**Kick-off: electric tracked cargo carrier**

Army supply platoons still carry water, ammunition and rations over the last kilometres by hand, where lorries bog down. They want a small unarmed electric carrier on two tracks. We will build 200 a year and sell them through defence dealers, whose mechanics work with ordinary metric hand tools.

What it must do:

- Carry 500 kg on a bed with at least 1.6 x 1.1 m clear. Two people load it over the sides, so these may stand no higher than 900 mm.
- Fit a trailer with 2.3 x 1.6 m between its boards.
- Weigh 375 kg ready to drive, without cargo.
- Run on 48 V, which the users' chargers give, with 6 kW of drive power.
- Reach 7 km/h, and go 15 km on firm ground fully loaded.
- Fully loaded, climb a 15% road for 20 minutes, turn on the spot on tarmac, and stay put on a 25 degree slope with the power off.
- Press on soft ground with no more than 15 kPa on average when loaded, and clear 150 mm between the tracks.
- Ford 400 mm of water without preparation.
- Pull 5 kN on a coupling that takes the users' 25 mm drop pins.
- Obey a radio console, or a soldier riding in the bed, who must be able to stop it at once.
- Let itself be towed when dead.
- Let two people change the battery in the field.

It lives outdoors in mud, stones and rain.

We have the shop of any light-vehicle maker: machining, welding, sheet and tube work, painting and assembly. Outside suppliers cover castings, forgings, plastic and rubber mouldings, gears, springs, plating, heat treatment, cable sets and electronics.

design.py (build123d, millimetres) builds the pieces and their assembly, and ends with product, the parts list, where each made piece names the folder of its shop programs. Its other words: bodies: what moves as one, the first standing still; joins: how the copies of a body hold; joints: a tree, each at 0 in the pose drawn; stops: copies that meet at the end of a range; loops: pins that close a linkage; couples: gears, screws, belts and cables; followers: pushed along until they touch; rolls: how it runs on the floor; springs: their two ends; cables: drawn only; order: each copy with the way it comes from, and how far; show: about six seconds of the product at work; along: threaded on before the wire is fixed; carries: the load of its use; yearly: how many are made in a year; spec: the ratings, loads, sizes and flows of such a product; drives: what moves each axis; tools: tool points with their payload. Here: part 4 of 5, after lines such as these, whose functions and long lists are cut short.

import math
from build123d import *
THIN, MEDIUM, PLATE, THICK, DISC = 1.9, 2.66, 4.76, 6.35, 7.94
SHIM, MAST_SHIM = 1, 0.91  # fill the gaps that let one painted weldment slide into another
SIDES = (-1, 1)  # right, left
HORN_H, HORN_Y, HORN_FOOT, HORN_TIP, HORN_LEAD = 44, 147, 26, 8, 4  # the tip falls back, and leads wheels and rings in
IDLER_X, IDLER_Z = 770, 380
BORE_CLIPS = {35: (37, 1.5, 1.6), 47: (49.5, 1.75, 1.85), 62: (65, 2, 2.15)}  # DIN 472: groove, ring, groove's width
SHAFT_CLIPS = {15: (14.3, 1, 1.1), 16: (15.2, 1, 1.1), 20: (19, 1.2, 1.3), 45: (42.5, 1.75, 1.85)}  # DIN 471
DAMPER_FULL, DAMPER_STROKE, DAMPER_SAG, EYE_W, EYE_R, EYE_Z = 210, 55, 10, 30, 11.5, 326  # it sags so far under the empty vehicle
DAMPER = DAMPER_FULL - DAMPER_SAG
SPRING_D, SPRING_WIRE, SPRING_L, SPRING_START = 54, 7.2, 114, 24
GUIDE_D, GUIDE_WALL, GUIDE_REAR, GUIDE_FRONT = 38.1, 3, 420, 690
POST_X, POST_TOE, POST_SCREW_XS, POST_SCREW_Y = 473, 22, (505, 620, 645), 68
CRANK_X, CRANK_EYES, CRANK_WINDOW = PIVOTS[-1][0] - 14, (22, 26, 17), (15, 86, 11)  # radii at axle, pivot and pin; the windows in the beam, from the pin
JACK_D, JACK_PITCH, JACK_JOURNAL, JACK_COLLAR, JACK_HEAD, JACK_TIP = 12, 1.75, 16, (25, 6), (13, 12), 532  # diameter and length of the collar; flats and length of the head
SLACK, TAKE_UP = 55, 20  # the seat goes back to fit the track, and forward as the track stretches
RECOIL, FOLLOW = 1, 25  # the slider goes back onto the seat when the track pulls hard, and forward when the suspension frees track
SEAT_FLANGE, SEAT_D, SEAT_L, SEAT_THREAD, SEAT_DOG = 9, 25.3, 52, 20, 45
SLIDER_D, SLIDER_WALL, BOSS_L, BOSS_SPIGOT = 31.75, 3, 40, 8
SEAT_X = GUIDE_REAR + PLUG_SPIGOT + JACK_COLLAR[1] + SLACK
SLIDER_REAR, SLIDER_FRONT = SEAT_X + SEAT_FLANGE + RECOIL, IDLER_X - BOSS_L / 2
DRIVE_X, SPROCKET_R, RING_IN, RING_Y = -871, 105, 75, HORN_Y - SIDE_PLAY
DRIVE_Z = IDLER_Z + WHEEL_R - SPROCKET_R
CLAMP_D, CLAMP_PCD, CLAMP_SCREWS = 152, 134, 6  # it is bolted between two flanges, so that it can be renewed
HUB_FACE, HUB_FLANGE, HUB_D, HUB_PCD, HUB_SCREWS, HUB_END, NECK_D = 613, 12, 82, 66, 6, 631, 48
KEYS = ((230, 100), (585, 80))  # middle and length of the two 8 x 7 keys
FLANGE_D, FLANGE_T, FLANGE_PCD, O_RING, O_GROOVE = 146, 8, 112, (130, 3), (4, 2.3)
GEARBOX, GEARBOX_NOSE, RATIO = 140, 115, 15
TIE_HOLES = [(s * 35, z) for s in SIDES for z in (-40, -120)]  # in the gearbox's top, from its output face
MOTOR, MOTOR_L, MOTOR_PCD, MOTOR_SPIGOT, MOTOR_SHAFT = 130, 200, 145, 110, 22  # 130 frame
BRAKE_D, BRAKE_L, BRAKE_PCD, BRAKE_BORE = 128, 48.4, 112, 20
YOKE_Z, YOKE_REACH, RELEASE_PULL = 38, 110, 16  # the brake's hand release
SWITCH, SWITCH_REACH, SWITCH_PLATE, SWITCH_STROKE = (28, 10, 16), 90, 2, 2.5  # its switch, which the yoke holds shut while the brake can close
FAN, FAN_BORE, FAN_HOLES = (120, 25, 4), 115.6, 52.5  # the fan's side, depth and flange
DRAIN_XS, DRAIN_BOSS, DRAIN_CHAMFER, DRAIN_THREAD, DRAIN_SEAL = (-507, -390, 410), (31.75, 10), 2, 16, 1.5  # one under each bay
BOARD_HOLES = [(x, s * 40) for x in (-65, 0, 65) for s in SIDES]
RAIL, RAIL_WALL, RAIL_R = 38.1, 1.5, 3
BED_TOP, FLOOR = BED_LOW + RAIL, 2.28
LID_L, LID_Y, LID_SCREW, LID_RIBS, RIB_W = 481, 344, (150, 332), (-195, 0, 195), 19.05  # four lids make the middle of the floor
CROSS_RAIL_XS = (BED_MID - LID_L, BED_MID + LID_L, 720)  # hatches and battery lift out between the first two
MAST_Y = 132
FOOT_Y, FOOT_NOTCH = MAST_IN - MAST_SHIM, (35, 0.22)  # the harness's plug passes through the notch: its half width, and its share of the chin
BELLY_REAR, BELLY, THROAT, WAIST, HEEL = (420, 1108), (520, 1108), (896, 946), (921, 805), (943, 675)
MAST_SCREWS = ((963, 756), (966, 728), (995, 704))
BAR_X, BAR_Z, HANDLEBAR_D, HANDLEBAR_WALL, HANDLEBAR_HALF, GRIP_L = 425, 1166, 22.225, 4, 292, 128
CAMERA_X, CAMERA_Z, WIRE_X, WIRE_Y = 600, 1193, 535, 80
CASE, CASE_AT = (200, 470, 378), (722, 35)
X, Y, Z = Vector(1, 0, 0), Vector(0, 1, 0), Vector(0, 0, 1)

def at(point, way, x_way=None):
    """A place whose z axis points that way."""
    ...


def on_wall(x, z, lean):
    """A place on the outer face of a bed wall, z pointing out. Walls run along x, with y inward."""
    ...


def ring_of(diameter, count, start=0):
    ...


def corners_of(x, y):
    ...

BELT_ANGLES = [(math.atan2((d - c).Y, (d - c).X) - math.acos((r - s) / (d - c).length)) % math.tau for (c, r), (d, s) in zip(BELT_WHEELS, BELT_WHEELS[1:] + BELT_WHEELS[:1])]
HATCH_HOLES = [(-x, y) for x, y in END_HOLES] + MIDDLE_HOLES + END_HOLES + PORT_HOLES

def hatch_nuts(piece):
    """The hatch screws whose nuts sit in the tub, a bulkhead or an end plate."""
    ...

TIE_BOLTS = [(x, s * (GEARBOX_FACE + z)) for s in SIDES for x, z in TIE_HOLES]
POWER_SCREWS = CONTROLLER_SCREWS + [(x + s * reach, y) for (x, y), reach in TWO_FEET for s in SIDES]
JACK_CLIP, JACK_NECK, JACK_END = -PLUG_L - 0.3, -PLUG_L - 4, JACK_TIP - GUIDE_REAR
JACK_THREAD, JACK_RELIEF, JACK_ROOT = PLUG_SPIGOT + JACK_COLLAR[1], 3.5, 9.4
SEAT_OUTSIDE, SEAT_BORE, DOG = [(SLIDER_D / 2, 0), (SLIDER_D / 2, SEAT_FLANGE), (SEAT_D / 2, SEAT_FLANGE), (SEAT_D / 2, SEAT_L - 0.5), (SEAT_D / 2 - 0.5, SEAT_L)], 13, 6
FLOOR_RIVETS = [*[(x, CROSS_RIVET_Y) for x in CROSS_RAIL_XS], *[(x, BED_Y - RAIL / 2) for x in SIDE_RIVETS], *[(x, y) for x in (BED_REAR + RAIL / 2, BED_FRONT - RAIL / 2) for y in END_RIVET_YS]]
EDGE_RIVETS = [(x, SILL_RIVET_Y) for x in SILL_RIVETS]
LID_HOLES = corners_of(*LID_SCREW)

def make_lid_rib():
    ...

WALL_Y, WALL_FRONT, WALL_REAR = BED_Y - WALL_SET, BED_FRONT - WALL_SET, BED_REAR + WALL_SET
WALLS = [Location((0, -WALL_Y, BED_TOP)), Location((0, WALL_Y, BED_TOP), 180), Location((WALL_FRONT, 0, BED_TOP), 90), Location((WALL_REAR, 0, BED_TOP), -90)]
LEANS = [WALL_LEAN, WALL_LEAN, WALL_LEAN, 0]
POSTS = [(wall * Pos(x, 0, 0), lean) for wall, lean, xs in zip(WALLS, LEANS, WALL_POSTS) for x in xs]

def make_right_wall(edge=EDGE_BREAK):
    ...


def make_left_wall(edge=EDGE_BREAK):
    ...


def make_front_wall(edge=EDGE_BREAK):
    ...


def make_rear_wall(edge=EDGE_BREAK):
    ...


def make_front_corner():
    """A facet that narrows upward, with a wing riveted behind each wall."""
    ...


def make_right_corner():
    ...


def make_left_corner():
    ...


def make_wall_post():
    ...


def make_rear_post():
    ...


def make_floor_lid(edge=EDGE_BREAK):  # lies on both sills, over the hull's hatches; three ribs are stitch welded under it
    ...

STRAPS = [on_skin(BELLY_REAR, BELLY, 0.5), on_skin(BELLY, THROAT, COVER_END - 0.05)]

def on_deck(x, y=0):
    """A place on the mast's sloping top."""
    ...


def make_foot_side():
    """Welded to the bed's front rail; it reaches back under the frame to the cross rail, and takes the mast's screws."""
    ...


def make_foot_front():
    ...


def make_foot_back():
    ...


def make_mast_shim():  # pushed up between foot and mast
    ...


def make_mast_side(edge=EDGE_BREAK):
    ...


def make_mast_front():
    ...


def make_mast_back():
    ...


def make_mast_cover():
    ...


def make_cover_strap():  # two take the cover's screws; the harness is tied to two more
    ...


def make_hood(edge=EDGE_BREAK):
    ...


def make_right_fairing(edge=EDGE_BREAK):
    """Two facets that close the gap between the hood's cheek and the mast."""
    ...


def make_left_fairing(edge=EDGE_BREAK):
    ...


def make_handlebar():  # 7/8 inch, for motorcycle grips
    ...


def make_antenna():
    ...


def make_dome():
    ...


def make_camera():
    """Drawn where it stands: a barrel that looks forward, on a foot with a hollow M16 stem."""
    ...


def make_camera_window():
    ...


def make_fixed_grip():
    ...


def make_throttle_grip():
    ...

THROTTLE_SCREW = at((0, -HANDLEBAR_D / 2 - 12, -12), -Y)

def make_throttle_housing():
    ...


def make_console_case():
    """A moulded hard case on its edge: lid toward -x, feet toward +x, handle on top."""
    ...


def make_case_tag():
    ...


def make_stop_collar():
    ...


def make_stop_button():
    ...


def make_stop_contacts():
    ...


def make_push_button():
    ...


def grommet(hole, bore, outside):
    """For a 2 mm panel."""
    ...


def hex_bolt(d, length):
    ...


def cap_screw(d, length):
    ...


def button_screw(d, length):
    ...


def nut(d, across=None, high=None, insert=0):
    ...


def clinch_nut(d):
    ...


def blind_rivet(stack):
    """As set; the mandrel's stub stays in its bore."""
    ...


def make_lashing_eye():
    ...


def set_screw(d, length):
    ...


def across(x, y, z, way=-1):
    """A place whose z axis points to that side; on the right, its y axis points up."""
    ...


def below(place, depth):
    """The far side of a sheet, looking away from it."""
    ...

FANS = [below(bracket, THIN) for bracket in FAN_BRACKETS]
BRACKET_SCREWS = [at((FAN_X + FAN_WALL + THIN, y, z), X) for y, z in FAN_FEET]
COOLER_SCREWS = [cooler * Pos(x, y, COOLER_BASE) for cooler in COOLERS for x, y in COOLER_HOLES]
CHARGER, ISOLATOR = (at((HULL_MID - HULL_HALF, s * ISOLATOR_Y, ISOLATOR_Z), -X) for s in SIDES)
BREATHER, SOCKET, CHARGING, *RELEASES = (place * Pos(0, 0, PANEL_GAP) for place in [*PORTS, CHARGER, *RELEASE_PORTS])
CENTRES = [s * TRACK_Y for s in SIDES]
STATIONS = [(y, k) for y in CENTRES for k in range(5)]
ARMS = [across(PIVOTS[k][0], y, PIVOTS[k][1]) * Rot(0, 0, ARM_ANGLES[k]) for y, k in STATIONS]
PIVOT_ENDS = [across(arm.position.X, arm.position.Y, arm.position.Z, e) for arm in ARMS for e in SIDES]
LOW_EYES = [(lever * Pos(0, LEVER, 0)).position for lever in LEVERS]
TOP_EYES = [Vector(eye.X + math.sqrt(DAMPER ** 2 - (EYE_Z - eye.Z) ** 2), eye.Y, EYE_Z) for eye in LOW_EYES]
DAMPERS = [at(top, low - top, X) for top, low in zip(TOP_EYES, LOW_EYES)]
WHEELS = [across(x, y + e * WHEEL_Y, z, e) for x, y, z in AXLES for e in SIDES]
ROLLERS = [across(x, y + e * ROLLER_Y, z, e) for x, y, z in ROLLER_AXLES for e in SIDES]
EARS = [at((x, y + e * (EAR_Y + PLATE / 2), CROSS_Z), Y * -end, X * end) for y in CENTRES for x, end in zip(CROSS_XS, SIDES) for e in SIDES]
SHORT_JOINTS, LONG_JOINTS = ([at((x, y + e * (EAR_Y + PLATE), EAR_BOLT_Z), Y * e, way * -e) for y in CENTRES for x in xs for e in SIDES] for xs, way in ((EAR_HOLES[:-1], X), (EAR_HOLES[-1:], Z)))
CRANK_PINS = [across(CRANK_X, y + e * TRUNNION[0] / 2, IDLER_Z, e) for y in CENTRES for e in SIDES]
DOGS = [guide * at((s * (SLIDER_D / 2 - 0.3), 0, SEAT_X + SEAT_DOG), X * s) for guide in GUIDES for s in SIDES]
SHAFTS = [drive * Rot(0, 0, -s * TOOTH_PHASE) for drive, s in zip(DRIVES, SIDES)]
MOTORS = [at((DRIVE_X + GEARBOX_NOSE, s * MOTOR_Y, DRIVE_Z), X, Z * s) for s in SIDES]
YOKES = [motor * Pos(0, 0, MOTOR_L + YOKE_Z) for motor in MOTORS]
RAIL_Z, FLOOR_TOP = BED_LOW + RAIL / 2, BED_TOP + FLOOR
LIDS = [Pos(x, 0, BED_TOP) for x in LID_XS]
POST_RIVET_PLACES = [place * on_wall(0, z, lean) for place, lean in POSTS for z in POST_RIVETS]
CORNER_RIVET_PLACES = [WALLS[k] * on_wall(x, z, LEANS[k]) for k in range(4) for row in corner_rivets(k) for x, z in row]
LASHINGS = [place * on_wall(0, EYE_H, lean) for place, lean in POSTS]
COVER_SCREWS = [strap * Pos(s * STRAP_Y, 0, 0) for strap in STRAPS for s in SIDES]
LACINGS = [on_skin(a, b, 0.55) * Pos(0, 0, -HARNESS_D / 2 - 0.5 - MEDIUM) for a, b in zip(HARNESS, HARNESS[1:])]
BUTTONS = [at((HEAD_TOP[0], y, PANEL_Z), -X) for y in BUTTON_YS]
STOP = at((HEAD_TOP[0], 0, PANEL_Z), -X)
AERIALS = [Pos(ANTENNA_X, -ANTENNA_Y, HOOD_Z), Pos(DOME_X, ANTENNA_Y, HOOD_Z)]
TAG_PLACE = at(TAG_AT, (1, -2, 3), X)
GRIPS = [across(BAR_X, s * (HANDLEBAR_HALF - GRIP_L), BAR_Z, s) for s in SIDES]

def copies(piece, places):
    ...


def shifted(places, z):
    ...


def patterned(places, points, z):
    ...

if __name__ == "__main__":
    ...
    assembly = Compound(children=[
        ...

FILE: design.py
        *copies(clinch_nut(5), [below(place, THIN) for place in patterned(LIDS, LID_HOLES, 0)]),  # Lid nut
        *copies(make_floor_lid(), LIDS),  # Floor lid
        *copies(make_lid_rib(), [lid * Location((x, 0, -RAIL / 2), 90) for lid in LIDS for x in LID_RIBS]),  # Lid rib
        *copies(button_screw(5, 10), patterned(LIDS, LID_HOLES, FLOOR)),  # Lid screw
        *copies(make_wall_post(), [place for place, lean in POSTS if lean]),  # Wall post
        *copies(make_rear_post(), [place for place, lean in POSTS if not lean]),  # Rear post
        WALLS[0] * make_right_wall(),  # Right wall-1
        WALLS[1] * make_left_wall(),  # Left wall-1
        WALLS[2] * make_front_wall(),  # Front wall-1
        WALLS[3] * make_rear_wall(),  # Rear wall-1
        *copies(make_front_corner(), [Location(), Location((WALL_FRONT, WALL_Y, 0), 90) * Pos(-WALL_FRONT, WALL_Y, 0)]),  # Front corner
        Location() * make_right_corner(),  # Right corner-1
        Location() * make_left_corner(),  # Left corner-1
        *copies(blind_rivet(2 * THIN), POST_RIVET_PLACES + CORNER_RIVET_PLACES),  # Wall rivet
        *copies(make_lashing_eye(), [below(place, 2 * THIN) for place in LASHINGS]),  # Lashing eye
        *copies(nut(8, insert=2.4), LASHINGS),  # Lashing nut
        Pos(*CASE_AT, FLOOR_TOP) * make_console_case(),  # Console case-1
        TAG_PLACE * make_case_tag(),  # Case tag-1

        *copies(make_foot_side(), [across(0, s * (FOOT_Y - DISC / 2), 0) for s in SIDES]),  # Foot side
        *copies(make_mast_shim(), [across(0, s * (FOOT_Y + MAST_SHIM / 2), 0) for s in SIDES]),  # Mast shim
        Location() * make_foot_front(),  # Foot front-1
        Location() * make_foot_back(),  # Foot back-1
        *copies(make_mast_side(), [across(0, s * (MAST_Y - MEDIUM / 2), 0) for s in SIDES]),  # Mast side
        Location() * make_mast_front(),  # Mast front-1
        Location() * make_mast_back(),  # Mast back-1
        *copies(make_cover_strap(), shifted(STRAPS, -THIN - MEDIUM) + LACINGS),  # Cover strap
        *copies(clinch_nut(5), [below(place, THIN + MEDIUM) for place in COVER_SCREWS]),  # Cover nut
        Location() * make_mast_cover(),  # Mast cover-1
        *copies(button_screw(5, 8), COVER_SCREWS),  # Cover screw
        *copies(cap_screw(8, 12), [across(x, s * MAST_Y, z, s) for s in SIDES for x, z in MAST_SCREWS[:2]]),  # Mast screw
        *copies(hex_bolt(8, 12), [across(MAST_SCREWS[2][0], s * MAST_Y, MAST_SCREWS[2][1], s) for s in SIDES]),  # Mast bolt
        Location() * make_hood(),  # Hood-1
        Location() * make_right_fairing(),  # Right fairing-1
        Location() * make_left_fairing(),  # Left fairing-1
        across(BAR_X, 0, BAR_Z) * make_handlebar(),  # Handlebar-1
        GRIPS[0] * make_throttle_housing(),  # Throttle housing-1
        GRIPS[0] * THROTTLE_SCREW * set_screw(5, 12),  # Throttle screw-1
        GRIPS[0] * make_throttle_grip(),  # Throttle grip-1
        GRIPS[1] * make_fixed_grip(),  # Fixed grip-1
        AERIALS[0] * make_antenna(),  # Antenna-1
        AERIALS[1] * make_dome(),  # Dome antenna-1
        Location() * make_camera(),  # Camera-1
        at((CAMERA_X + 29, 0, CAMERA_Z), X) * make_camera_window(),  # Camera window-1
        *copies(nut(16, 24, 5), [below(place, THIN) for place in AERIALS + [on_deck(CAMERA_X)]]),  # Stem nut
        *copies(grommet(25, 19, 28), [on_deck(WIRE_X, s * WIRE_Y) for s in SIDES]),  # Mast grommet
        STOP * make_stop_collar(),  # Stop collar-1
        STOP * make_stop_button(),  # Stop button-1

        STOP * make_stop_contacts(),  # Stop contacts-1
        below(STOP, THIN) * nut(22, 27, 6),  # Stop nut-1
        *copies(make_push_button(), BUTTONS),  # Steering button
        *copies(nut(19, 22, 3), [below(place, THIN) for place in BUTTONS]),  # Button nut
    ])


# The product

GREEN, HANDS = "#5b6c3d paint", ("right", "left")
STEEL, STRONG, LIGHT = "mild steel S235", "structural steel S355", "aluminium 5052-H32"


def made(material, finish, *names):
    return {name: {"folder": name.lower().replace(" ", "_"), "material": material, "finish": finish} for name in names}


def bought(what, finish, material, grams, *threads, **more):
    return {"bought": what, "finish": finish, "material": material, "grams": grams, **({"threads": list(threads)} if threads else {}), **more}


def thread(male, d, pitch, start, end):
    """start, end: points, or heights on the piece's z axis."""
    start, end = ([0, 0, p] if isinstance(p, (int, float)) else list(p) for p in (start, end))
    return {"male": male, "d": d, "pitch": pitch, "from": start, "to": end}


def standard(what, *names, finish=None):
    return {name: {"bought": what, **({"finish": finish} if finish else {})} for name in names}


def some(name, group, size=1):
    """The names of one group of a piece's copies, counted from 0."""
    return [f"{name}-{group * size + k + 1}" for k in range(size)]


def one(name, k=0):
    return f"{name}-{k + 1}"


def put(names, way=None, travel=60, **more):
    step = {"put": [names] if isinstance(names, str) else list(names), **more}
    return {**step, "from": list(way), "travel": travel} if way else step


def put_by(names, *moves):
    """A step with several straight moves, from the place outward."""
    return put(names, path=[list(move) for move in moves])


def put_each(name, places, travel, among=None, way=1, then=()):
    """Steps for copies that come along the z axis of their places; those that come the same way share a step."""
    steps = {}
    for k in range(len(places)) if among is None else among:
        steps.setdefault(tuple(round(way * v, 5) + 0.0 for v in Plane(places[k]).z_dir), []).append(one(name, k))
    return [put_by(names, Vector(direction) * travel, *then) if then else put(names, direction, travel) for direction, names in steps.items()]


def group(name, *steps):
    return {"group": name, "steps": list(steps)}


def hinge(name, on, point, axis=Y, **more):
    return {"name": name, "type": "hinge", "on": on, "moves": name, "at": list(point), "axis": list(axis), **more}


def slide(name, on, point, axis, low, high, **more):
    return hinge(name, on, point, axis, type="slide", range=[low, high], **more)


GEARBOX_NAME = "helical bevel gearbox 15:1, 400 N m, hollow shaft 28, flange for a 130 motor"
MOTOR_NAME = "brushless motor 48 V 3 kW, 3000 rpm, 9.5 N m, 28 N m peak, with Hall and temperature sensors"
BRAKE_NAME = "spring-applied brake 16 N m, 24 V 30 W, bore 20, 128 x 48.4, with hand release and its sealed monitoring switch 1 A"
RELEASE_NAME = "twist-lock T-handle with Bowden cable, sealed, for an M25 hole"
# Empty, the wheels stand 9 up from their top-out stops; with 500 kg, 22 of their 69 of travel, at 3 Hz; the springs alone bear twice that weight
DAMPER_NAME = "coil-over shock absorber 210 x 55, progressive spring 40 to 65 N/mm, preload 40 N, with elastomer end stops"
THROTTLE_NAME = "twist throttle 5 V, Hall sensor, with return spring, for a 22.2 bar"
FAN_NAME, ISOLATOR_NAME = "axial fan 120 x 120 x 25, 24 V, 135 m3/h", "battery isolator switch 300 A, IP67, with removable key"
BOLT_SEAL_NAME = "bonded seal M10, 10.7 x 16 x 1.5, nitrile, 400 bar"
CAMERA_NAME, STOP_NAME = "driving camera 12 V 3 W, IP67", "latching mushroom stop switch, 22 mm hole, IP67, 2 NC"

# Screws in tapped holes, and panel nuts, get a medium threadlocker; nuts on through bolts lock by their nylon rings
PIECES = {
    **made(STEEL, GREEN, "Hull tub", "Nose plate", "Tail plate", "Bulkhead", "Drive plate", "Bed lug", "Floor boss", "Drain boss", "Damper bar", "Damper lug", "Guide post", "Guide tube", "Guide plug", "Idler boss",
           "Right rail", "Left rail", "Front rail", "Rear rail", "Corner rail", "Cross rail", "Right sill", "Left sill", "Wall post", "Rear post", "Foot side", "Foot front", "Foot back", "Hanger", "Front hanger"),
    **made(STRONG, GREEN, "Cross tube", "Track beam", "Beam ear", "Roller axle", "Tow eye", "Hitch", "Pivot tube", "Arm leg", "Crank leg", "Arm web", "Front web", "Arm lever", "Wheel axle", "Trunnion", "Slider", "Idler fork", "Sprocket ring"),
    **made(STRONG, "black paint", "Axle housing", "Axle flange", "Sprocket disc", "Sprocket drum", "Sprocket rib", "Sprocket flange", "Sprocket barrel", "Inner ring"), **made("PA6", "black plastic", "Toothed wheel"),
    **made(LIGHT, GREEN, "Tail hatch", "End hatch", "Battery hatch", "Bed floor", "Floor lid", "Right wall", "Left wall", "Front wall", "Rear wall", "Front corner", "Right corner", "Left corner",
           "Mast side", "Mast front", "Mast back", "Cover strap", "Mast cover", "Hood", "Right fairing", "Left fairing"),
    **made("aluminium 6063-T6", GREEN, "Lid rib"), **made("aluminium 6063-T6", "black anodised aluminium", "Cooler"), **made("acetal (POM)", "black plastic", "Guide bush"),
    **made("galvanised steel DX51D", "zinc steel", "Mast shim"),
    **made("steel C45", "zinc steel", "Jack screw"), **made("free-cutting steel 11SMnPb30", "zinc steel", "Spring seat"), **made("spring steel", "blackened steel", "Idler spring"),
    **made("aluminium 6061-T6", GREEN, "Handlebar"), **made("aluminium 6061-T6", "aluminium", "Power tray", "Roller hub"), **made(LIGHT, "aluminium", "Nose tray", "Drive tie", "Fan bracket"), **made("aluminium A380", "aluminium", "Wheel hub"),
    **made("rubber NR", "black rubber", "Wheel tyre", "Roller tyre"), **made("foam", "black rubber", "End gasket", "Battery gasket", "Port gasket"),
    **made("steel C45", "#a01c30 paint", "Sprocket hub"), **made(STEEL, "#a01c30 paint", "Hub washer"), **made("alloy steel 42CrMo4", "zinc steel", "Drive shaft", "Pivot pin"),
    **made("PP", "#2f8fd8 plastic", "Hub cap"), **made("FR4", "green", "Control board"), **made(STEEL, GREEN, "Front bulkhead", "Sill doubler"), **made(STRONG, GREEN, "Tube gusset"),

    "Track": bought("endless rubber track 370 wide, 72 teeth at 57.6 pitch, cord reinforced", "black rubber", "rubber", 28250),
    "Gearbox case": bought(GEARBOX_NAME, "grey paint", "aluminium", 5400, *[thread(False, 10, 1.5, (x, y, 0), (x, y, -22)) for x, y in ring_of(FLANGE_PCD, 6)],
                           *[thread(False, 10, 1.5, (x, s * GEARBOX / 2, z), (x, s * (GEARBOX / 2 - 22), z)) for s in SIDES for x, z in TIE_HOLES],
                           *[thread(False, 8, 1.25, (GEARBOX_NOSE, y, z - GEARBOX / 2), (GEARBOX_NOSE - 18, y, z - GEARBOX / 2)) for y, z in ring_of(MOTOR_PCD, 4, 45)]),
    "Gearbox output": bought(GEARBOX_NAME, "steel", "steel", 2400), "Gearbox input": bought(GEARBOX_NAME, "steel", "steel", 800),
    "Motor stator": bought(MOTOR_NAME, "black paint", "steel", 7200, *[thread(False, 6, 1, (x, y, MOTOR_L), (x, y, MOTOR_L - 16)) for x, y in ring_of(BRAKE_PCD, 3, 90)]),
    "Motor rotor": bought(MOTOR_NAME, "steel", "steel", 2600),
    "Brake body": bought(BRAKE_NAME, "zinc steel", STEEL, 2344), "Brake rotor": bought(BRAKE_NAME, "dark grey steel", "steel", 255), "Brake lever": bought(BRAKE_NAME, "zinc steel", STEEL, 150),
    "Release body": bought(RELEASE_NAME, "nickel", "brass", 130, thread(True, 25, 1.5, 0, -12)), "Release handle": bought(RELEASE_NAME, "red plastic", "pa6", 30),
    "Brake switch": bought(BRAKE_NAME, "black plastic", "PBT-GF30", 25), "Switch plunger": bought(BRAKE_NAME, "steel", "stainless steel 304", 1.6),
    "Drain plug": bought("screw plug DIN 908 M16 x 1.5", "zinc steel", "steel", 23, thread(True, DRAIN_THREAD, 1.5, 0, -12)), "Drain seal": bought("sealing ring DIN 7603 A 16 x 20 x 1.5", "aluminium", "aluminium", 0.4),
    "Cooler screw": bought("sealing socket screw M4 x 16, with an O-ring under its head", "stainless steel", "stainless steel 304", 2.5, thread(True, 4, 0.7, 0, -16)),
    "Fan frame": bought(FAN_NAME, "black plastic", "PBT-GF30", 102), "Fan rotor": bought(FAN_NAME, "dark grey plastic", "PBT-GF30", 70),
    "Damper body": bought(DAMPER_NAME, "black paint", "aluminium", 210), "Damper rod": bought(DAMPER_NAME, "blackened steel", "steel", 175),
    "Damper spring": bought(DAMPER_NAME, "black paint", "spring steel", 380),
    "Damper bolt": bought("shoulder screw ISO 7379 10 x 40, M8, class 12.9", "blackened steel", "alloy steel 42CrMo4", 38.9, thread(True, 8, 1.25, -2.8, -13)),
    "Drive bearing inner": bought("ball bearing 6206-2RS, 30 x 62 x 16", "steel", "bearing steel 100Cr6", 70), "Drive bearing outer": bought("ball bearing 6206-2RS, 30 x 62 x 16", "steel", "bearing steel 100Cr6", 130),
    **{f"{kind} bearing {ring}": {"bought": f"ball bearing {size}", "finish": "steel", "material": "bearing steel 100Cr6"}
       for kind, size in (("Wheel", "6204-2RS C3, 20 x 47 x 14"), ("Roller", "6202-2RS C3, 15 x 35 x 11")) for ring in ("inner", "outer")},
    **{name: bought(f"bore circlip DIN 472 {d} x {BORE_CLIPS[d][1]}, groove {BORE_CLIPS[d][0]} x {BORE_CLIPS[d][2]}", "blackened spring steel", "spring steel", grams, flexible=True)
       for name, d, grams in (("Roller bore circlip", 35, 3.3), ("Wheel bore circlip", 47, 6.5), ("Drive circlip", 62, 12))},
    **{name: bought(f"shaft circlip DIN 471 {d} x {SHAFT_CLIPS[d][1]}, groove {SHAFT_CLIPS[d][0]} x {SHAFT_CLIPS[d][2]}", "blackened spring steel", "spring steel", grams, flexible=True)
       for name, d, grams in (("Roller axle circlip", 15, 0.7), ("Pivot circlip", 16, 0.8), ("Jack circlip", 16, 0.8), ("Wheel axle circlip", 20, 1.3), ("Guide circlip", 45, 7.5))},
    "Shaft seal": bought("rotary shaft seal 35 x 62 x 7, type AS, nbr", "black rubber", "rubber", 30), "Seal ring": bought("inner ring IR 30 x 35 x 20, hardened and ground", "steel", "bearing steel 100Cr6", 39),
    "Bolt seal ring": bought(BOLT_SEAL_NAME, "zinc steel", "steel", 0.9), "Bolt seal lip": bought(BOLT_SEAL_NAME, "black rubber", "rubber NBR", 0.07),
    "Pivot bush": bought("flanged plain bush 16 x 18 x 17, flange 24, plastic", "dark grey plastic", "filled pa6 with solid lubricant", 1.7),
    "Crank bush": bought("flanged plain bush 16 x 18 x 7, flange 24, steel-backed, PTFE-lined", "steel", "steel", 4.4),
    "Crank sleeve": bought("spacer sleeve 10.2 x 16 x 8, hardened and ground", "stainless steel", "stainless steel 420", 7.4),
    **{name: bought(f"parallel key DIN6885 A 8 x 7 x {length}, steel C45", "steel", "steel C45", round(0.43 * length)) for name, (_, length) in zip(("Gearbox key", "Hub key"), KEYS)},
    **{name: bought("slotted shim 25 x 25 x 1, slot 11", "zinc steel", "steel", 3.2) for name in ("Ear shim", "Sill shim")},
    "Battery": bought("lithium battery pack 48 V 180 Ah with management board, cell protection and thermistors", "dark grey paint", "steel", 56000),
    "Motor controller": bought("brushless motor controller 48 V, 80 A, 220 A peak, with key-switch input and precharge", "aluminium", "aluminium", 1500),
    "Contactor": bought("sealed contactor 250 A, coil 24 V", "black plastic", "PA6-GF30", 430), "Main fuse": bought("ANL fuse 300 A 80 V in its holder", "black plastic", "PA6-GF30", 160),
    **{name: bought(f"bolt-down fuse {amps} A 70 V in its holder", "black plastic", "PA6-GF30", 45) for name, amps in (("Auxiliary fuse", 10), ("Charging fuse", 40))},
    "Isolator": bought(ISOLATOR_NAME, "black plastic", "PA6-GF30", 245, thread(True, 25, 1.5, -3, 8)), "Isolator key": bought(ISOLATOR_NAME, "red plastic", "PA6-GF30", 12),
    "Converter": bought("DC converter 48 V to 24 V, 10 A", "aluminium", "aluminium", 420), "Radio": bought("control receiver and video transmitter 12 V 8 W", "black paint", "aluminium", 260),
    "Antenna": bought("rod antenna on a through-hole base", "black plastic", "ABS", 420, thread(True, 16, 1.5, 0, -16)),
    "Dome antenna": bought("low dome antenna, through-hole", "black plastic", "ABS", 210, thread(True, 16, 1.5, 0, -16)),
    "Camera": bought(CAMERA_NAME, "#dcdcd4 paint", "aluminium", 330, thread(True, 16, 1.5, on_deck(CAMERA_X).position, below(on_deck(CAMERA_X), 14).position)),
    "Camera window": bought(CAMERA_NAME, "black plastic", "glass", 8),
    "Stem nut": bought("panel nut M16 x 1.5", "nickel", "brass", 12, thread(False, 16, 1.5, 0, 5)),
    "Throttle housing": bought(THROTTLE_NAME, "black plastic", "PA6", 60, thread(False, 5, 0.8, (0, -25, -12), (0, -HANDLEBAR_D / 2, -12))),
    "Throttle grip": bought(THROTTLE_NAME, "black plastic", "PA6", 75),
    "Fixed grip": bought("handlebar grip for a 22.2 bar", "black rubber", "rubber", 70),
    "Stop collar": bought(STOP_NAME, "black plastic", "pa6", 12, thread(True, 22, 1.5, -0.5, -13)), "Stop button": bought(STOP_NAME, "red plastic", "pa6", 16),
    "Stop contacts": bought(STOP_NAME, "grey plastic", "pa6", 28),
    "Stop nut": bought("panel nut M22 x 1.5", "grey plastic", "pa6", 4, thread(False, 22, 1.5, 0, 6)),
    "Steering button": bought("panel push button 19 mm, momentary, flush, 5 A", "stainless steel", "stainless steel 304", 25, thread(True, 19, 1, 0, -16)),
    "Button nut": bought("panel nut M19 x 1", "nickel", "brass", 4, thread(False, 19, 1, 0, 3)),
    "Harness socket": bought("circular panel socket M25, 14 contacts and 3 coaxial, IP68", "nickel", "brass", 70, thread(True, 25, 1.5, 0, -12), thread(True, 22, 1, 4, 15)),
    "Harness plug": bought("circular cable plug, angled, 14 contacts and 3 coaxial, IP68, with cable clamp", "nickel", "aluminium", 85, thread(False, 22, 1, 4, 15)),
    "Charging socket": bought("charging socket M25, 2 poles, 40 A, IP68, with cap", "black plastic", "pa6", 45, thread(True, 25, 1.5, 0, -12)),
    "Breather": bought("membrane vent plug M25 x 1.5, IP68", "black plastic", "pa6", 14, thread(True, 25, 1.5, 0, -10)),
    "Panel nut": bought("locknut M25 x 1.5", "nickel", "brass", 7, thread(False, 25, 1.5, 0, 3.5)), "Panel seal": bought("flat sealing ring 25 x 32 x 1.5, nbr", "black rubber", "rubber NBR", 0.6),
    "Bulkhead grommet": bought("cable grommet, hole 50, bore 42, for 2 mm sheet", "black rubber", "rubber", 7, flexible=True),
    "Mast grommet": bought("cable grommet, hole 25, bore 19, for 2 mm sheet", "black rubber", "rubber", 2.5, flexible=True),
    "Console case": bought("hard case 470 x 380 x 200 with the remote console", "#202224 plastic", "PP", 5500, prop=True), "Case tag": bought("key tag 60 x 22", "#3fa860 plastic", "PP", 2.4, prop=True),
    "Type plate": bought("self-adhesive type plate 76 x 18", "aluminium", "aluminium", 1.8),
    "Lashing eye": bought("eye bolt DIN580 M8, 140 kg, steel C15E, zinc-plated", "zinc steel", "forged steel C15E", 47, thread(True, 8, 1.25, -13, 0)),
    **{name: bought(f"blind rivet ISO 15977 4.8 x {length}, dome head", GREEN, "aluminium AlMg3.5", 0.6, set=True) for name, length in (("Floor rivet", 8), ("Wall rivet", 8), ("Sill rivet", 10))},
    "Hatch nut": bought("closed-end blind rivet nut M6, knurled, with a sealed spacer head 13 x 3", "zinc steel", "steel", 7, thread(False, 6, 1, -4, -15.5), set=True),
    **standard("ORING 130x3", "Flange O-ring"), **standard("CLINCH M5", "Cover nut", "Lid nut"), **standard("CLINCH M4", "Nose unit nut", "Bracket nut"), **standard("ISO4026 M5x12", "Throttle screw"), **standard("STANDOFF M3x12", "Board standoff"),
    **standard("ISO4762 M3x8", "Board screw"), **standard("ISO4762 M4x10", "Nose unit screw", "Bracket screw"), **standard("ISO4762 M4x16", "Fan screw", finish="zinc steel"), **standard("ISO4762 M5x12", "Power unit screw"),
    **standard("ISO4762 M6x16", "Hatch screw", finish="zinc steel"), **standard("ISO4762 M6x60", "Brake screw"), **standard("ISO4026 M6x8", "Slider stop screw"),
    **standard("ISO4762 M8x12", "Mast screw", "Nose tray screw"), **standard("ISO4762 M8x16", "Battery screw", "Power tray screw"),
    **standard("ISO4762 M8x12", "Hanger top screw", finish="zinc steel"), **standard("ISO4762 M8x20", "Sprocket screw", "Guide screw", finish="zinc steel"), **standard("ISO4762 M8x25", "Motor screw"),
    **standard("ISO4762 M8x60", "Clamp screw"), **standard("ISO4762 M10x20", "Crank screw", finish="zinc steel"),
    **standard("ISO7380 M5x8", "Cover screw", finish="zinc steel"), **standard("ISO7380 M5x10", "Lid screw", finish="zinc steel"), **standard("ISO7380 M8x12", "Hanger side screw", finish="blackened steel"),
    **standard("ISO4017 M8x12", "Mast bolt", finish=GREEN), **standard("ISO4017 M10x16", "Sill bolt"), **standard("ISO4017 M10x20", "Tie bolt"),
    **standard("ISO4017 M10x25", "Ear bolt", finish=GREEN), **standard("ISO4017 M10x30", "Long ear bolt", finish=GREEN),
    **standard("ISO4017 M10x25", "Hub bolt", finish="#a01c30 paint"), **standard("ISO4017 M10x35", "Flange bolt"), **standard("ISO4017 M10x50", "Nose bolt"),
    **standard("ISO7089 M8", "Damper washer"), **standard("ISO7089 M10", "Sill washer", "Crank washer"), **standard("ISO7040 M8", "Lashing nut", finish=GREEN),
    **standard("ISO10511 M4", "Fan nut", "Cooler nut"), **standard("ISO7040 M8", "Damper nut", "Guide nut", "Clamp nut"), **standard("ISO7040 M10", "Ear nut", "Nose nut"),
}
PIECES["Jack screw"]["threads"] = [thread(True, JACK_D, JACK_PITCH, JACK_THREAD + JACK_RELIEF, JACK_END)]
PIECES["Spring seat"]["threads"] = [thread(False, JACK_D, JACK_PITCH, 0, SEAT_THREAD), *[thread(False, DOG, 1, (s * SEAT_D / 2, 0, SEAT_DOG), (s * SEAT_BORE / 2, 0, SEAT_DOG)) for s in SIDES]]

bodies, joints, joins, loops, stops, springs, couples, followers, drives = {"frame": ["Hull tub-1"]}, [], [], [], [], [], [], [], []


def join(how, first, *others):
    joins.extend([first, other, how] for other in others)


def running_wheel(kind, k, name, on, place, side):
    """A road wheel, idler or roller on its bearing, turned by the track."""
    hub, tyre, outer = (one(f"{kind} {part}", k) for part in ("hub", "tyre", "bearing outer"))
    bodies[name] = [hub, tyre, outer, one(f"{kind} bore circlip", k)] + some("Hub cap", k) * (kind == "Wheel")
    bodies[on] += [one(f"{kind} bearing inner", k), one(f"{kind} axle circlip", k)]
    joints.append(hinge(name, on, place.position))
    couples.append({"follows": name, "drive": f"{HANDS[side]} track", "between": [tyre, one("Toothed wheel", side)], "belt": one("Track", side)})
    join("overmould", tyre, hub)
    join("press", hub, outer)
    join("snap", hub, *some("Hub cap", k) * (kind == "Wheel"))


def arm_travel(n):
    """Degrees to the damper's top-out stop and to its bump stop."""
    a, b = ((eye[n] - ARMS[n].position).length for eye in (TOP_EYES, LOW_EYES))
    drawn, *ends = (math.degrees(math.acos((a * a + b * b - length ** 2) / (2 * a * b))) for length in (DAMPER, DAMPER_FULL, DAMPER_FULL - DAMPER_STROKE))
    return [round(drawn - end, 2) for end in ends]


def arm_plates(n):
    """The legs and the web of an arm."""
    side, k = divmod(n, 5)
    return (some("Crank leg", side, 2), one("Front web", side)) if k == 4 else (some("Arm leg", n - side, 2), one("Arm web", n - side))


for n in range(len(STATIONS)):
    side, k = divmod(n, 5)
    arm, damper, rod = (f"{HANDS[side]} {part} {k + 1}" for part in ("arm", "damper", "damper rod"))
    (legs, plate), crank_bushes = arm_plates(n), some("Crank bush", side, 2) * (k == 4)
    bodies[arm] = [one("Pivot tube", n), one("Wheel axle", n), *some("Pivot bush", n, 2), *legs, plate, *crank_bushes, *some("Arm lever", n, 2), *[one(f"Damper {part}", 2 * n + 1) for part in ("bolt", "washer", "nut")]]
    bodies[damper], bodies[rod] = [one("Damper body", n), one("Damper spring", n)], some("Damper rod", n)
    joints += [hinge(arm, "frame", ARMS[n].position, range=arm_travel(n), holds_by="load"), hinge(damper, "frame", TOP_EYES[n], range=[-8, 40]),
               slide(rod, damper, LOW_EYES[n], (TOP_EYES[n] - LOW_EYES[n]).normalized(), -DAMPER_SAG, DAMPER_STROKE - DAMPER_SAG)]
    loops.append({"between": [rod, arm], "at": list(LOW_EYES[n]), "axis": [0, 1, 0]})
    stops += [{"joint": arm, "at": end, "between": [one("Damper body", n), one("Damper rod", n)]} for end in arm_travel(n)]
    springs.append({"copy": one("Damper spring", n), "from": [damper, list((DAMPERS[n] * Pos(0, 0, SPRING_START)).position)], "to": [rod, list((DAMPERS[n] * Pos(0, 0, SPRING_START + SPRING_L)).position)]})
    join("weld", one("Wheel axle", n), *legs, *some("Arm lever", n, 2))
    join("weld", one("Damper bar", n), *some("Damper lug", n, 2))
    join("weld", one("Pivot tube", n), *legs, plate)
    join("weld", plate, *legs)
    for leg, bush in zip(legs[::-1], crank_bushes):
        join("press", leg, bush)
    join("press", one("Pivot tube", n), *some("Pivot bush", n, 2))
    for e, row in enumerate("ab"):
        running_wheel("Wheel", 2 * n + e, f"{HANDS[side]} wheel {k + 1}{row}", arm, WHEELS[2 * n + e], side)

for side, hand in enumerate(HANDS):
    track, motor, link, slider, jack, seat, lever, release, switch = (
        f"{hand} {part}" for part in ("track", "motor", "idler link", "tensioner", "jack screw", "spring seat", "brake lever", "brake release", "brake switch"))
    ribs, flanges = some("Sprocket rib", side, CLAMP_SCREWS), some("Sprocket flange", side, 2)
    bodies[track] = [*(one(name, side) for name in ("Drive shaft", "Gearbox output", "Gearbox key", "Hub key", "Drive bearing inner", "Seal ring", "Sprocket hub", "Sprocket disc", "Sprocket drum", "Sprocket ring",
                                                    "Sprocket barrel", "Inner ring", "Toothed wheel", "Hub washer", "Hub bolt")),
                     *ribs, *flanges, *some("Sprocket screw", side, HUB_SCREWS), *some("Clamp screw", side, CLAMP_SCREWS), *some("Clamp nut", side, CLAMP_SCREWS)]
    bodies[motor] = [one(name, side) for name in ("Motor rotor", "Gearbox input", "Brake rotor")]
    bodies[lever], bodies[release], bodies[switch] = some("Brake lever", side), some("Release handle", side), some("Switch plunger", side)
    bodies[link] = [one("Guide tube", side), one("Guide plug", side), one("Trunnion", side), *[name for part in ("sleeve", "washer", "screw") for name in some(f"Crank {part}", side, 2)]]
    bodies[jack] = [one("Jack screw", side), one("Jack circlip", side)]
    bodies[seat] = [one("Spring seat", side), one("Idler spring", side), *some("Slider stop screw", side, 2)]
    bodies[slider] = [one("Slider", side), one("Idler boss", side), one("Wheel axle", 10 + side)]
    line, swing = Vector(0, CENTRES[side], IDLER_Z), round(math.degrees(RELEASE_PULL / YOKE_REACH), 1)
    joints += [hinge(track, "frame", (DRIVE_X, CENTRES[side], DRIVE_Z)), hinge(motor, "frame", MOTORS[side].position, X),
               hinge(link, f"{hand} arm 5", line + X * CRANK_X, range=[-25, 8]),
               hinge(jack, link, line + X * GUIDE_REAR, X, range=[-TAKE_UP / JACK_PITCH * 360, SLACK / JACK_PITCH * 360], holds_by=[one("Jack screw", side), one("Guide plug", side)]),
               slide(seat, link, line + X * SEAT_X, X, -SLACK, TAKE_UP), slide(slider, seat, line + X * SLIDER_REAR, X, -RECOIL, FOLLOW, holds_by="load"),
               slide(release, "frame", RELEASES[side].position, -X, 0, RELEASE_PULL, holds_by=[one("Release handle", side), one("Release body", side)]),
               hinge(lever, "frame", YOKES[side].position, Z * -SIDES[side], range=[0, swing]), slide(switch, "frame", (YOKES[side] * Pos(0, SWITCH_REACH, 4)).position, -X, 0, SWITCH_STROKE)]
    loops.append({"between": [link, "frame"], "type": "slot", "at": list(line + X * (POST_X + PLATE / 2)), "axis": [0, 1, 0], "along": [1, 0, 0]})
    followers.append({"joint": switch, "between": [one("Switch plunger", side), one("Brake lever", side)], "toward": 1})
    couples += [{"follows": motor, "drive": track, "ratio": RATIO, "between": [one("Gearbox input", side), one("Gearbox output", side)], "unit": True},
                {"follows": seat, "drive": jack, "ratio": -JACK_PITCH / 360, "between": [one("Spring seat", side), one("Jack screw", side)]},
                {"follows": lever, "drive": release, "ratio": swing / RELEASE_PULL, "cable": True}]
    stops += [{"joint": slider, "at": -RECOIL, "between": [one("Slider", side), one("Spring seat", side)]}, {"joint": slider, "at": FOLLOW, "between": [one("Slider", side), one("Slider stop screw", 2 * side)]}]
    springs.append({"copy": one("Idler spring", side), "from": [seat, list(line + X * (SEAT_X + SEAT_L))], "to": [slider, list(line + X * (SLIDER_FRONT - BOSS_SPIGOT))]})
    drives.append({"joint": track, "by": [one("Motor stator", side), one("Motor rotor", side)], "rated": 134, "peak": 395, "speed": 1200, "brake": True})
    join("weld", one("Sprocket drum", side), one("Sprocket disc", side), flanges[1], *ribs)
    join("weld", one("Sprocket ring", side), *ribs)
    join("weld", one("Sprocket barrel", side), flanges[0], one("Inner ring", side))
    join("press", one("Drive shaft", side), one("Drive bearing inner", side), one("Seal ring", side))
    join("weld", one("Axle housing", side), one("Axle flange", side))
    join("press", one("Axle housing", side), one("Shaft seal", side), one("Drive bearing outer", side))
    join("weld", one("Idler boss", side), one("Slider", side), one("Wheel axle", 10 + side))
    join("weld", one("Guide tube", side), one("Guide plug", side), one("Trunnion", side))
    join("weld", one("Track beam", side), *some("Idler fork", side, 2), *some("Damper bar", side, 5), one("Damper bar", 10 + side), *some("Damper lug", side, 10))
    for e, row in enumerate("ab"):
        running_wheel("Wheel", 20 + 2 * side + e, f"{hand} idler {row}", slider, WHEELS[20 + 2 * side + e], side)
        for k in range(2):
            running_wheel("Roller", 4 * side + 2 * k + e, f"{hand} roller {k + 1}{row}", "frame", ROLLERS[4 * side + 2 * k + e], side)

bodies.update({"throttle": ["Throttle grip-1"], "stop button": ["Stop button-1"], "isolator": ["Isolator key-1"]})
joints += [hinge("throttle", "frame", GRIPS[0].position, -Y, range=[0, 60], holds_by="hand"), slide("stop button", "frame", STOP.position, X, 0, 5),
           hinge("isolator", "frame", ISOLATOR.position, X, range=[0, 90], holds_by=["Isolator key-1", "Isolator-1"])]
for side, hand in enumerate(HANDS):
    bodies[f"{hand} fan"] = some("Fan rotor", side)
    joints.append(hinge(f"{hand} fan", "frame", FANS[side].position, Z))
    join("press", one("Fan bracket", side), *some("Bracket nut", side, 2))

# All welds are MIG fillets or corner seams; the hull's are tight
join("weld", "Hull tub-1", "Nose plate-1", "Tail plate-1", "Hitch-1", "Bulkhead-1", "Front bulkhead-1", *(one(name, k) for name, count in (("Drive plate", 2), ("Cross tube", 2), ("Bed lug", 6), ("Tow eye", 2), ("Floor boss", 10), ("Drain boss", 3)) for k in range(count)))
join("weld", "Nose plate-1", "Bed lug-3", "Bed lug-6")
for k in range(4):
    join("weld", one("Tube gusset", k), "Hull tub-1", one("Cross tube", k % 2), one("Beam ear", 2 * k + (k < 2)))
for k in range(len(EARS)):
    join("weld", one("Beam ear", k), one("Cross tube", k // 2 % 2), one("Roller axle", k // 2))
HATCH_NUTS = {name: [one("Hatch nut", HATCH_HOLES.index(hole)) for hole in hatch_nuts(kind) if hole[0] * end >= 0]
              for name, kind, end in (("Hull tub-1", "tub", 0), ("Bulkhead-1", "bulkhead", -1), ("Front bulkhead-1", "bulkhead", 1), ("Tail plate-1", "end", -1), ("Nose plate-1", "end", 1))}
for name, nuts in HATCH_NUTS.items():
    joins += [[copy, name, "stake"] for copy in nuts]
join("press", "Nose tray-1", *some("Nose unit nut", 0, 4), *some("Board standoff", 0, len(BOARD_HOLES)))
for side, hand in enumerate(("Right", "Left")):
    join("weld", f"{hand} rail-1", "Rear rail-1", one("Corner rail", side), *some("Cross rail", 0, len(CROSS_RAIL_XS)))
    join("weld", "Front rail-1", one("Corner rail", side), one("Foot side", side))
    join("weld", f"{hand} sill-1", "Front rail-1", "Rear rail-1", *some("Cross rail", 0, len(CROSS_RAIL_XS)))
    for doubler, end in zip(some("Sill doubler", side, 2), ("Rear", "Front")):
        join("weld", doubler, f"{hand} sill-1", f"{end} rail-1")
    join("press", f"{hand} sill-1", *some("Lid nut", 0, len(LIDS) * len(LID_HOLES))[side::2])
    join("weld", one("Foot side", side), "Cross rail-3", "Foot front-1", "Foot back-1")
    join("weld", one("Mast side", side), "Mast front-1", "Mast back-1", "Hood-1", "Handlebar-1", *some("Cover strap", 0, 4), f"{hand} fairing-1")
join("weld", "Hood-1", "Right fairing-1", "Left fairing-1")
for name, posts in (("Right rail-1", some("Wall post", 0, 4)), ("Left rail-1", some("Wall post", 1, 4)), ("Front rail-1", some("Wall post", 4, 2)), ("Rear rail-1", some("Rear post", 0, 2))):
    join("weld", name, *posts)
for k in range(len(LIDS)):
    join("weld", one("Floor lid", k), *some("Lid rib", k, len(LID_RIBS)))
for k in range(len(STRAPS)):
    join("press", one("Cover strap", k), *some("Cover nut", k, 2))
join("press", "Handlebar-1", "Fixed grip-1")
join("glue", "Type plate-1", "Hull tub-1")
join("rests", "Console case-1", "Floor lid-4")


def hull_steps():
    def side_by_side(name, count):
        return [put(some(name, side, count), Y * s) for side, s in enumerate(SIDES)]

    steps = [put("Hull tub-1"), *[put_by(some("Tube gusset", side, 2), Y * -160 * s, Z * 250) for side, s in enumerate(SIDES)], put(some("Cross tube", 0, 2), Y, 1000), put("Bulkhead-1", -X, 600), put("Front bulkhead-1", X, 600),
             *[put_by(one("Drive plate", side), Y * -40 * s, Z * 250) for side, s in enumerate(SIDES)], put(some("Floor boss", 0, 10), Z, 300),
             put("Tail plate-1", -X), put("Nose plate-1", X), put(["Hitch-1", *some("Tow eye", 0, 2), *some("Drain boss", 0, 3)], -Z), *side_by_side("Bed lug", 3)]
    for side, s in enumerate(SIDES):
        for e in (s < 0, s > 0):
            steps.append(put([one("Beam ear", 4 * side + 2 * k + e) for k in range(2)], Y * s, 260))
        steps.append(put(some("Roller axle", side, 2), Y * s, 300))
    return [*steps, put(some("Hatch nut", 0, len(HATCH_HOLES)), Z, 30), put("Type plate-1", -Y, 10), put(some("Drain seal", 0, 3), -Z), put(some("Drain plug", 0, 3), -Z)]


def bolt_seals(way, first, count):
    return put([one(f"Bolt seal {part}", first + k) for k in range(count) for part in ("ring", "lip")], way)


def drive_steps(side):
    hand, out, keyway = HANDS[side], Y * SIDES[side], Plane(SHAFTS[side]).x_dir
    return [
        group(f"{hand} gearmotor", put([one(f"Gearbox {part}", side) for part in ("case", "input", "output")]), put([one("Motor stator", side), one("Motor rotor", side)], X, 80), put(some("Motor screw", side, 4), X, 40),
              put([*[one(f"Brake {part}", side) for part in ("body", "rotor", "lever", "switch")], one("Switch plunger", side)], X), put(some("Brake screw", side, 3), X, 70)),
        put_by(f"@{hand} gearmotor", out * -50, Z * 300),
        group(f"{hand} shaft", put(one("Drive shaft", side)), put([one("Drive bearing inner", side), one("Drive bearing outer", side)], out, 140), put(one("Seal ring", side), out, 130), put(one("Gearbox key", side), keyway, 30)),
        group(f"{hand} axle", put(one("Axle housing", side)), put(one("Axle flange", side), -out), put(f"@{hand} shaft", out, 400), put(one("Drive circlip", side), out, 130), put(one("Shaft seal", side), out, 130),
              put(one("Hub key", side), keyway, 30), put(one("Flange O-ring", side), -out, 160)),
        put(f"@{hand} axle", out, 200), bolt_seals(out, 6 * side, 6), put(some("Flange bolt", side, 6), out, 50)]


def track_aside(side, *angles):
    """The slack track is pulled so far off its runs, given by their outward angles, that a wheel passes its horns."""
    a, b = (Vector(math.cos(angle), 0, math.sin(angle)) for angle in (angles[0], angles[-1]))
    return {one("Track", side): [round(v) for v in (a + b) * (HORN_H + 2) / (1 + a.dot(b))]}


def sprocket_steps(side):
    hand, out = HANDS[side], Y * SIDES[side]
    return [group(f"{hand} barrel", put(one("Sprocket barrel", side)), put(one("Inner ring", side), -out), put(one("Sprocket flange", 2 * side), out)),
            group(f"{hand} sprocket", put(one("Sprocket drum", side)), put(one("Sprocket disc", side), out), put(one("Sprocket flange", 2 * side + 1), -out), put(some("Sprocket rib", side, CLAMP_SCREWS), out, 120),
                  put(one("Sprocket ring", side), out), put(one("Toothed wheel", side), -out), put(f"@{hand} barrel", -out), put(some("Clamp screw", side, CLAMP_SCREWS), out, 180),
                  put(some("Clamp nut", side, CLAMP_SCREWS), -out, 140), put(one("Sprocket hub", side), out, 130), put(some("Sprocket screw", side, HUB_SCREWS), out)),
            put(f"@{hand} sprocket", out, 340, aside=track_aside(side, BELT_ANGLES[3], BELT_ANGLES[0])), put(one("Hub washer", side), out), put(one("Hub bolt", side), out)]


def wheel_steps(kind, k, place, aside):
    out, name = Plane(place).z_dir, f"{kind.lower()} {k + 1}"
    return [group(name, put(one(f"{kind} hub", k)), put(one(f"{kind} tyre", k), out), put([one(f"{kind} bearing inner", k), one(f"{kind} bearing outer", k)], -out), put(one(f"{kind} bore circlip", k), -out)),
            put(f"@{name}", out, 45, aside=aside), put(one(f"{kind} axle circlip", k), out, 30)] + [put(one("Hub cap", k), out, 20)] * (kind == "Wheel")


def track_steps(side):
    """On stands, the track is hung over the bare axles. Sprocket and idlers go in while it is slackest; the end road wheels, which it wraps least, go in last, with the jack screw run back."""
    tail, ground, nose, top = BELT_ANGLES
    axles = [("Wheel", WHEELS, 10 + side, (nose, top)), *[("Roller", ROLLERS, 2 * side + k, (top,)) for k in range(2)], *[("Wheel", WHEELS, 5 * side + k, (ground,)) for k in (1, 2, 3)],
             ("Wheel", WHEELS, 5 * side, (tail, ground)), ("Wheel", WHEELS, 5 * side + 4, (ground, nose))]
    return [put_by(one("Track", side), Vector(14, 0, 20), Y * SIDES[side] * 420), *sprocket_steps(side),
            *[step for kind, places, axle, runs in axles for k in (2 * axle, 2 * axle + 1) for step in wheel_steps(kind, k, places[k], track_aside(side, *runs))]]

def beam_steps(side):
    hand, out, stations = HANDS[side], Y * SIDES[side], range(5 * side, 5 * side + 5)
    ends, pins = range(10 * side, 10 * side + 10), (2 * side, 2 * side + 1)
    steps = [put(one("Track beam", side)), put([*some("Damper bar", side, 5), one("Damper bar", 10 + side)], -Z, 120), put(some("Damper lug", side, 10), -Z, 120),
             *[put(one("Idler fork", 2 * side + e), Y * s) for e, s in enumerate(SIDES)],
             put(some("Hanger", side, 8) + some("Front hanger", side, 2), -Z, 120), put(some("Hanger top screw", side, 20), Z, 30),
             *[put([name for k in ends[e::2] for name in some("Hanger side screw", k, 2)], Y * s, 30) for e, s in enumerate(SIDES)]]
    aside, downward = [], [(LOW_EYES[n] - TOP_EYES[n]).normalized() for n in stations]
    for n, way in zip(stations, downward):
        legs, plate = arm_plates(n)
        aside.append(group(f"arm {n + 1}", put(one("Wheel axle", n)), *[put(name, Y * -s, 150) for pair in (some("Arm lever", n, 2), legs) for name, s in zip(pair, SIDES)], put(one("Pivot tube", n), Y, 160),
                           put(plate, -Plane(ARMS[n]).y_dir), *put_each("Pivot bush", PIVOT_ENDS, 30, (2 * n, 2 * n + 1)), *put_each("Crank bush", CRANK_PINS, 20, pins, -1) * (n == stations[-1])))
        steps.append(put([one(f"Damper {part}", n) for part in ("body", "rod", "spring")], way, 200))
    upper, lower = ({part: [one(f"Damper {part}", 2 * n + k) for n in stations] for part in ("bolt", "washer", "nut")} for k in (0, 1))
    steps += [put_by(upper["bolt"], out * 58, Z * -17, X * 40, Z * -250), *[put_by(upper[part], out * -30, Z * -250) for part in ("washer", "nut")], *[put(f"@arm {n + 1}", way, 200) for n, way in zip(stations, [*downward[:-1], -Z])],
              put(some("Pivot pin", side, 5), out, 200), *put_each("Pivot circlip", PIVOT_ENDS, 20, ends), put(lower["bolt"], out), put(lower["washer"], -out), put(lower["nut"], -out),
              put(f"@{hand} post", Z), put(some("Guide screw", side, 6), Z, 30), put(some("Guide nut", side, 6), -Z, 20), put(f"@{hand} guide", X, 400),
              *[put_by(one(f"Crank {part}", k), Plane(CRANK_PINS[k]).z_dir * 22, Z * 100) for part in ("sleeve", "washer", "screw") for k in pins], put(f"@{hand} slider", X, 400), put(one("Jack circlip", side), -X, 20)]
    aside += [group(f"{hand} post", put(one("Guide post", side)), put(one("Guide bush", side), X), put(one("Guide circlip", side), -X)),
              group(f"{hand} guide", put(one("Guide tube", side)), put(one("Trunnion", side), X), put(one("Guide plug", side), -X)),
              group(f"{hand} slider", put(one("Idler boss", side)), put(one("Wheel axle", 10 + side), Y, 200), put(one("Slider", side), -X), put(one("Idler spring", side), -X, 260), put(one("Spring seat", side), -X),
                    *put_each("Slider stop screw", DOGS, 20, (2 * side, 2 * side + 1)), put(one("Jack screw", side), -X))]
    short, long = range(6 * side, 6 * side + 6), range(2 * side, 2 * side + 2)
    over_pivot = [len(SHORT_JOINTS) + k for k in long]
    return [*aside, group(f"{hand} beam", *steps), put_by(f"@{hand} beam", X * 60, Z * -250), *put_each("Ear bolt", SHORT_JOINTS, 40, short, then=[Z * -100]), *put_each("Long ear bolt", LONG_JOINTS, 40, long),
            put(some("Ear shim", side, 6), -Z, 80), put([one("Ear shim", k) for k in over_pivot], X, 45),
            *[step for among, moves in ((short, [Z * -100]), (over_pivot, [X * 40, Z * -100])) for step in put_each("Ear nut", SHORT_JOINTS + LONG_JOINTS, 20, among, -1, moves)]]


def fan_steps(side, name):
    nuts = zip(some("Fan nut", side, 4), corners_of(FAN_HOLES, FAN_HOLES))
    return [group(name, put(one("Fan bracket", side)), put(some("Bracket nut", side, 2), -X, 20), put([one("Fan frame", side), one("Fan rotor", side)], -Z), put(some("Fan screw", side, 4), Z, 20),
                  *[put_by(copy, Z * -11, X * math.copysign(20, x), Z * -30) for copy, (x, _) in nuts]), put(f"@{name}", Z, 200)]


def electric_steps():
    return [
        group("power tray", put("Power tray-1"), put([*some("Motor controller", 0, 2), "Contactor-1", "Main fuse-1", "Auxiliary fuse-1", "Charging fuse-1"], Z), put(some("Power unit screw", 0, len(POWER_SCREWS)), Z, 30)),
        put("@power tray", Z, 300), put(some("Power tray screw", 0, 4), Z, 30),
        put(some("Bulkhead grommet", 0, 2), -X, 15), put(some("Bulkhead grommet", 1, 2), X, 15), put_by("Panel seal-6", X * 60, Z * 150), put_by("Isolator-1", X * 48, Z * 150), put("Panel nut-6", -X, 40), put("Isolator key-1", -X, 30),
        put([one("Panel seal", k) for k in (2, 3, 4)], -X), put(["Charging socket-1", *some("Release body", 0, 2), *some("Release handle", 0, 2)], -X), put_by([one("Panel nut", k) for k in (2, 3, 4)], X * 60, Z * 150),
        put("Drive tie-1", Z), put(some("Tie bolt", 0, len(TIE_BOLTS)), Z),
        *[step for side, hand in enumerate(HANDS) for step in fan_steps(side, f"{hand} fan unit")], put(some("Bracket screw", 0, len(BRACKET_SCREWS)), X, 30),
        put("Panel seal-2", Z), put("Harness socket-1", Z), put_by("Panel nut-2", Z * -20, X * -115, Z * 300),
        group("nose tray", put("Nose tray-1"), put(some("Nose unit nut", 0, 4) + some("Board standoff", 0, len(BOARD_HOLES)), -Z, 20), put(["Converter-1", "Radio-1", "Control board-1"], Z), put(some("Nose unit screw", 0, 4) + some("Board screw", 0, len(BOARD_HOLES)), Z, 30)),
        put_by("@nose tray", X * -115, Z * 300), put(some("Nose tray screw", 0, 2), Z, 30), put_by(some("Nose bolt", 0, 2), X * -90, Z * 100), bolt_seals(X, 12, 2), put(some("Nose nut", 0, 2), X),
        put([*some("End gasket", 0, 2), "Battery gasket-1", "Port gasket-1"], Z)]


def hatch_steps():
    """Battery and hatches go in through the open bed, as they do in service; the end hatches then slide under its cross rails. No hatch carries a lead."""
    tail = group("tail hatch", put("Tail hatch-1"), put("Panel seal-1", Z), put("Breather-1", Z), put("Panel nut-1", -Z), put(some("Cooler", 0, 2), Z), put(some("Cooler", 1, 2), -Z),
                 put(some("Cooler screw", 0, len(COOLER_SCREWS)), Z, 30), put(some("Cooler nut", 0, len(COOLER_SCREWS)), -Z, 30))
    lids = [group(f"lid {k + 1}", put(one("Floor lid", k)), put(some("Lid rib", k, len(LID_RIBS)), -Z)) for k in range(len(LIDS))]
    return [put("Battery-1", Z, 600), put(some("Battery screw", 0, 4), Z, 30), tail,
            put_by("@tail hatch", Z * 30, X * 500, Z * 400), put_by("End hatch-1", Z * 18, X * -500, Z * 400), put("Battery hatch-1", Z, 400), put(some("Hatch screw", 0, len(HATCH_HOLES)), Z, 350),
            put_by("Harness plug-1", Z * 14, X * -270, Z * 360), *lids, put_by("@lid 4", Z * 3, X * -10, Z * 40, X * -500, Z * 300), put_by("@lid 1", Z * 45, X * 35, Z * 300), put("@lid 2", Z, 300), put("@lid 3", Z, 300),
            put(some("Lid screw", 0, len(LIDS) * len(LID_HOLES)), Z, 250)]


def bed_steps():
    outward = [Plane(wall * on_wall(0, 0, lean)).z_dir for wall, lean in zip(WALLS, LEANS)]
    steps = [put("Rear rail-1"), put("Right rail-1", -Y), put(some("Cross rail", 0, len(CROSS_RAIL_XS)), Y), put("Left rail-1", Y), put(some("Corner rail", 0, 2), X), put("Front rail-1", X),
             put(["Right sill-1", "Left sill-1"], -Z), *[put(some("Sill doubler", side, 2), Y * s) for side, s in enumerate(SIDES)],
             put(some("Foot side", 0, 2), Vector(1, 0, -1)), put("Foot front-1", X - Z), put("Foot back-1", Z * 0.4 - X),
             put(some("Wall post", 0, 10) + some("Rear post", 0, 2), Z), put(some("Lid nut", 0, len(LIDS) * len(LID_HOLES)), -Z, 20),
             *[put(one("Bed floor", side), Z, 250) for side in range(2)], put(some("Floor rivet", 0, 2 * len(FLOOR_RIVETS)) + some("Sill rivet", 0, 2 * len(EDGE_RIVETS)), Z, 30),
             put([*some("Front corner", 0, 2), "Right corner-1", "Left corner-1"], Z), put("Rear wall-1", -X), put("Right wall-1", -Y), put("Left wall-1", Y), put("Front wall-1", outward[2].cross(Y), 250),
             *put_each("Wall rivet", POST_RIVET_PLACES + CORNER_RIVET_PLACES, 30), *put_each("Lashing eye", LASHINGS, 70, way=-1, then=[Z * 200]), *put_each("Lashing nut", LASHINGS, 20)]
    return [group("bed", *steps), put("@bed", Z, 200), *[put(some(f"Sill {part}", side, 3), Y * s, 30) for side, s in enumerate(SIDES) for part in ("washer", "bolt")], put(some("Sill shim", 0, 6), -Z, 40)]


def mast_steps():
    deck = Plane(on_deck(CAMERA_X)).z_dir
    steps = [put("Mast side-1"), put("Mast front-1", Y), put("Mast back-1", Y), put("@strap 1", Y), put("@strap 2", Y), put(some("Cover strap", 1, 2), Y), put("Mast side-2", Y), put("Handlebar-1", Y, 450), put("Right fairing-1", -Y), put("Left fairing-1", Y), put("Hood-1", Z, 150),
             put(some("Mast grommet", 0, 2), deck, 10), put(["Antenna-1", "Dome antenna-1"], Z), put(some("Stem nut", 0, 2), -Z, 20),
             put_by(["Camera-1", "Camera window-1"], deck * 15, X * 150), put("Stem nut-3", -deck, 20),
             put(["Stop collar-1", "Stop button-1", *some("Steering button", 0, 4)], -X), put(["Stop nut-1", *some("Button nut", 0, 4)], X, 40), put("Stop contacts-1", X, 6),
             put(["Throttle housing-1", "Throttle grip-1"], -Y, 170), put("Throttle screw-1", -Z, 30), put("Fixed grip-1", Y, 150), put("Mast cover-1", -Z), *[put(some("Cover screw", k, 2), Plane(strap).z_dir, 20) for k, strap in enumerate(STRAPS)]]
    lean = Vector(WAIST[0] - HEEL[0], 0, WAIST[1] - HEEL[1]).normalized()
    straps = [group(f"strap {k + 1}", put(one("Cover strap", k)), put(some("Cover nut", k, 2), -Plane(strap).z_dir, 20)) for k, strap in enumerate(STRAPS)]
    return [*straps, group("mast", *steps), put("@mast", lean, 150), put(some("Mast shim", 0, 2), -Z, 110), *[put(some("Mast screw", side, 2) + some("Mast bolt", side), Y * s, 30) for side, s in enumerate(SIDES)]]


# Each weldment is painted before anything is bolted to it
order = [*hull_steps(), *drive_steps(0), *drive_steps(1), *electric_steps(), *beam_steps(0), *beam_steps(1), *track_steps(0), *track_steps(1),
         *bed_steps(), *mast_steps(), *hatch_steps(), put_by("Console case-1", Z * 3, X * -600, Z * 300), put("Case tag-1", -Y)]


# Supply rails and what hangs on them
#   48 V, 150 A (440 A for seconds): battery, 300 A fuse, isolator, contactor, two controllers; 50 mm2 mains, 25 mm2 branches.
#     Each controller feeds its motor by three 16 mm2 phases, and reads its Hall and temperature sensors by one sensor cable.
#     Its key-switch lead comes from the 10 A fuse, ahead of the contactor: it feeds the logic and precharges the capacitors.
#     The charging socket hangs behind the main fuse on a 40 A fuse of its own, so the battery charges with the isolator open.
#   24 V, 10 A: the converter, fed from behind the isolator through the 10 A fuse, supplies the control board. The stop button's contacts
#     lie in the 24 V line to the contactor's coil (0.3 A) and both brakes (1.25 A each): pressed, it opens the contactor and the brakes close.
#     The board switches these three by MOSFETs, and drops them if the radio link or the battery's board fails. It closes the contactor
#     only when both controllers report their capacitors charged, and frees no brake if they report a contactor that stays closed.
#     Two T-handles on the tail plate free the brakes by cable, and lock by a twist, so that a dead vehicle can be towed. A switch on each
#     brake opens as soon as its yoke leaves its rest. Both lie in series in the line to the contactor's coil, so with a brake freed, or
#     a lead broken, the contactor can't close whatever the processor does; the board reads that line, and warns at the console.
#     Two fans (0.16 A each) on the rear bulkhead stir the sealed drive bay's air past the motors and through the tail hatch's coolers.
#   12 V, 1 A: a regulator on the board supplies the radio, and through it the camera.
#   5 V, 0.5 A: a second regulator supplies the processor, the throttle and the four steering buttons. The processor mixes these or
#     the radio's commands into a speed for each track, and sends it over the CAN bus, which also reaches the battery's board.
#     With the throttle let go, or its signal outside 0.5 to 4.5 V, it stops both tracks and closes the brakes.
cables = []
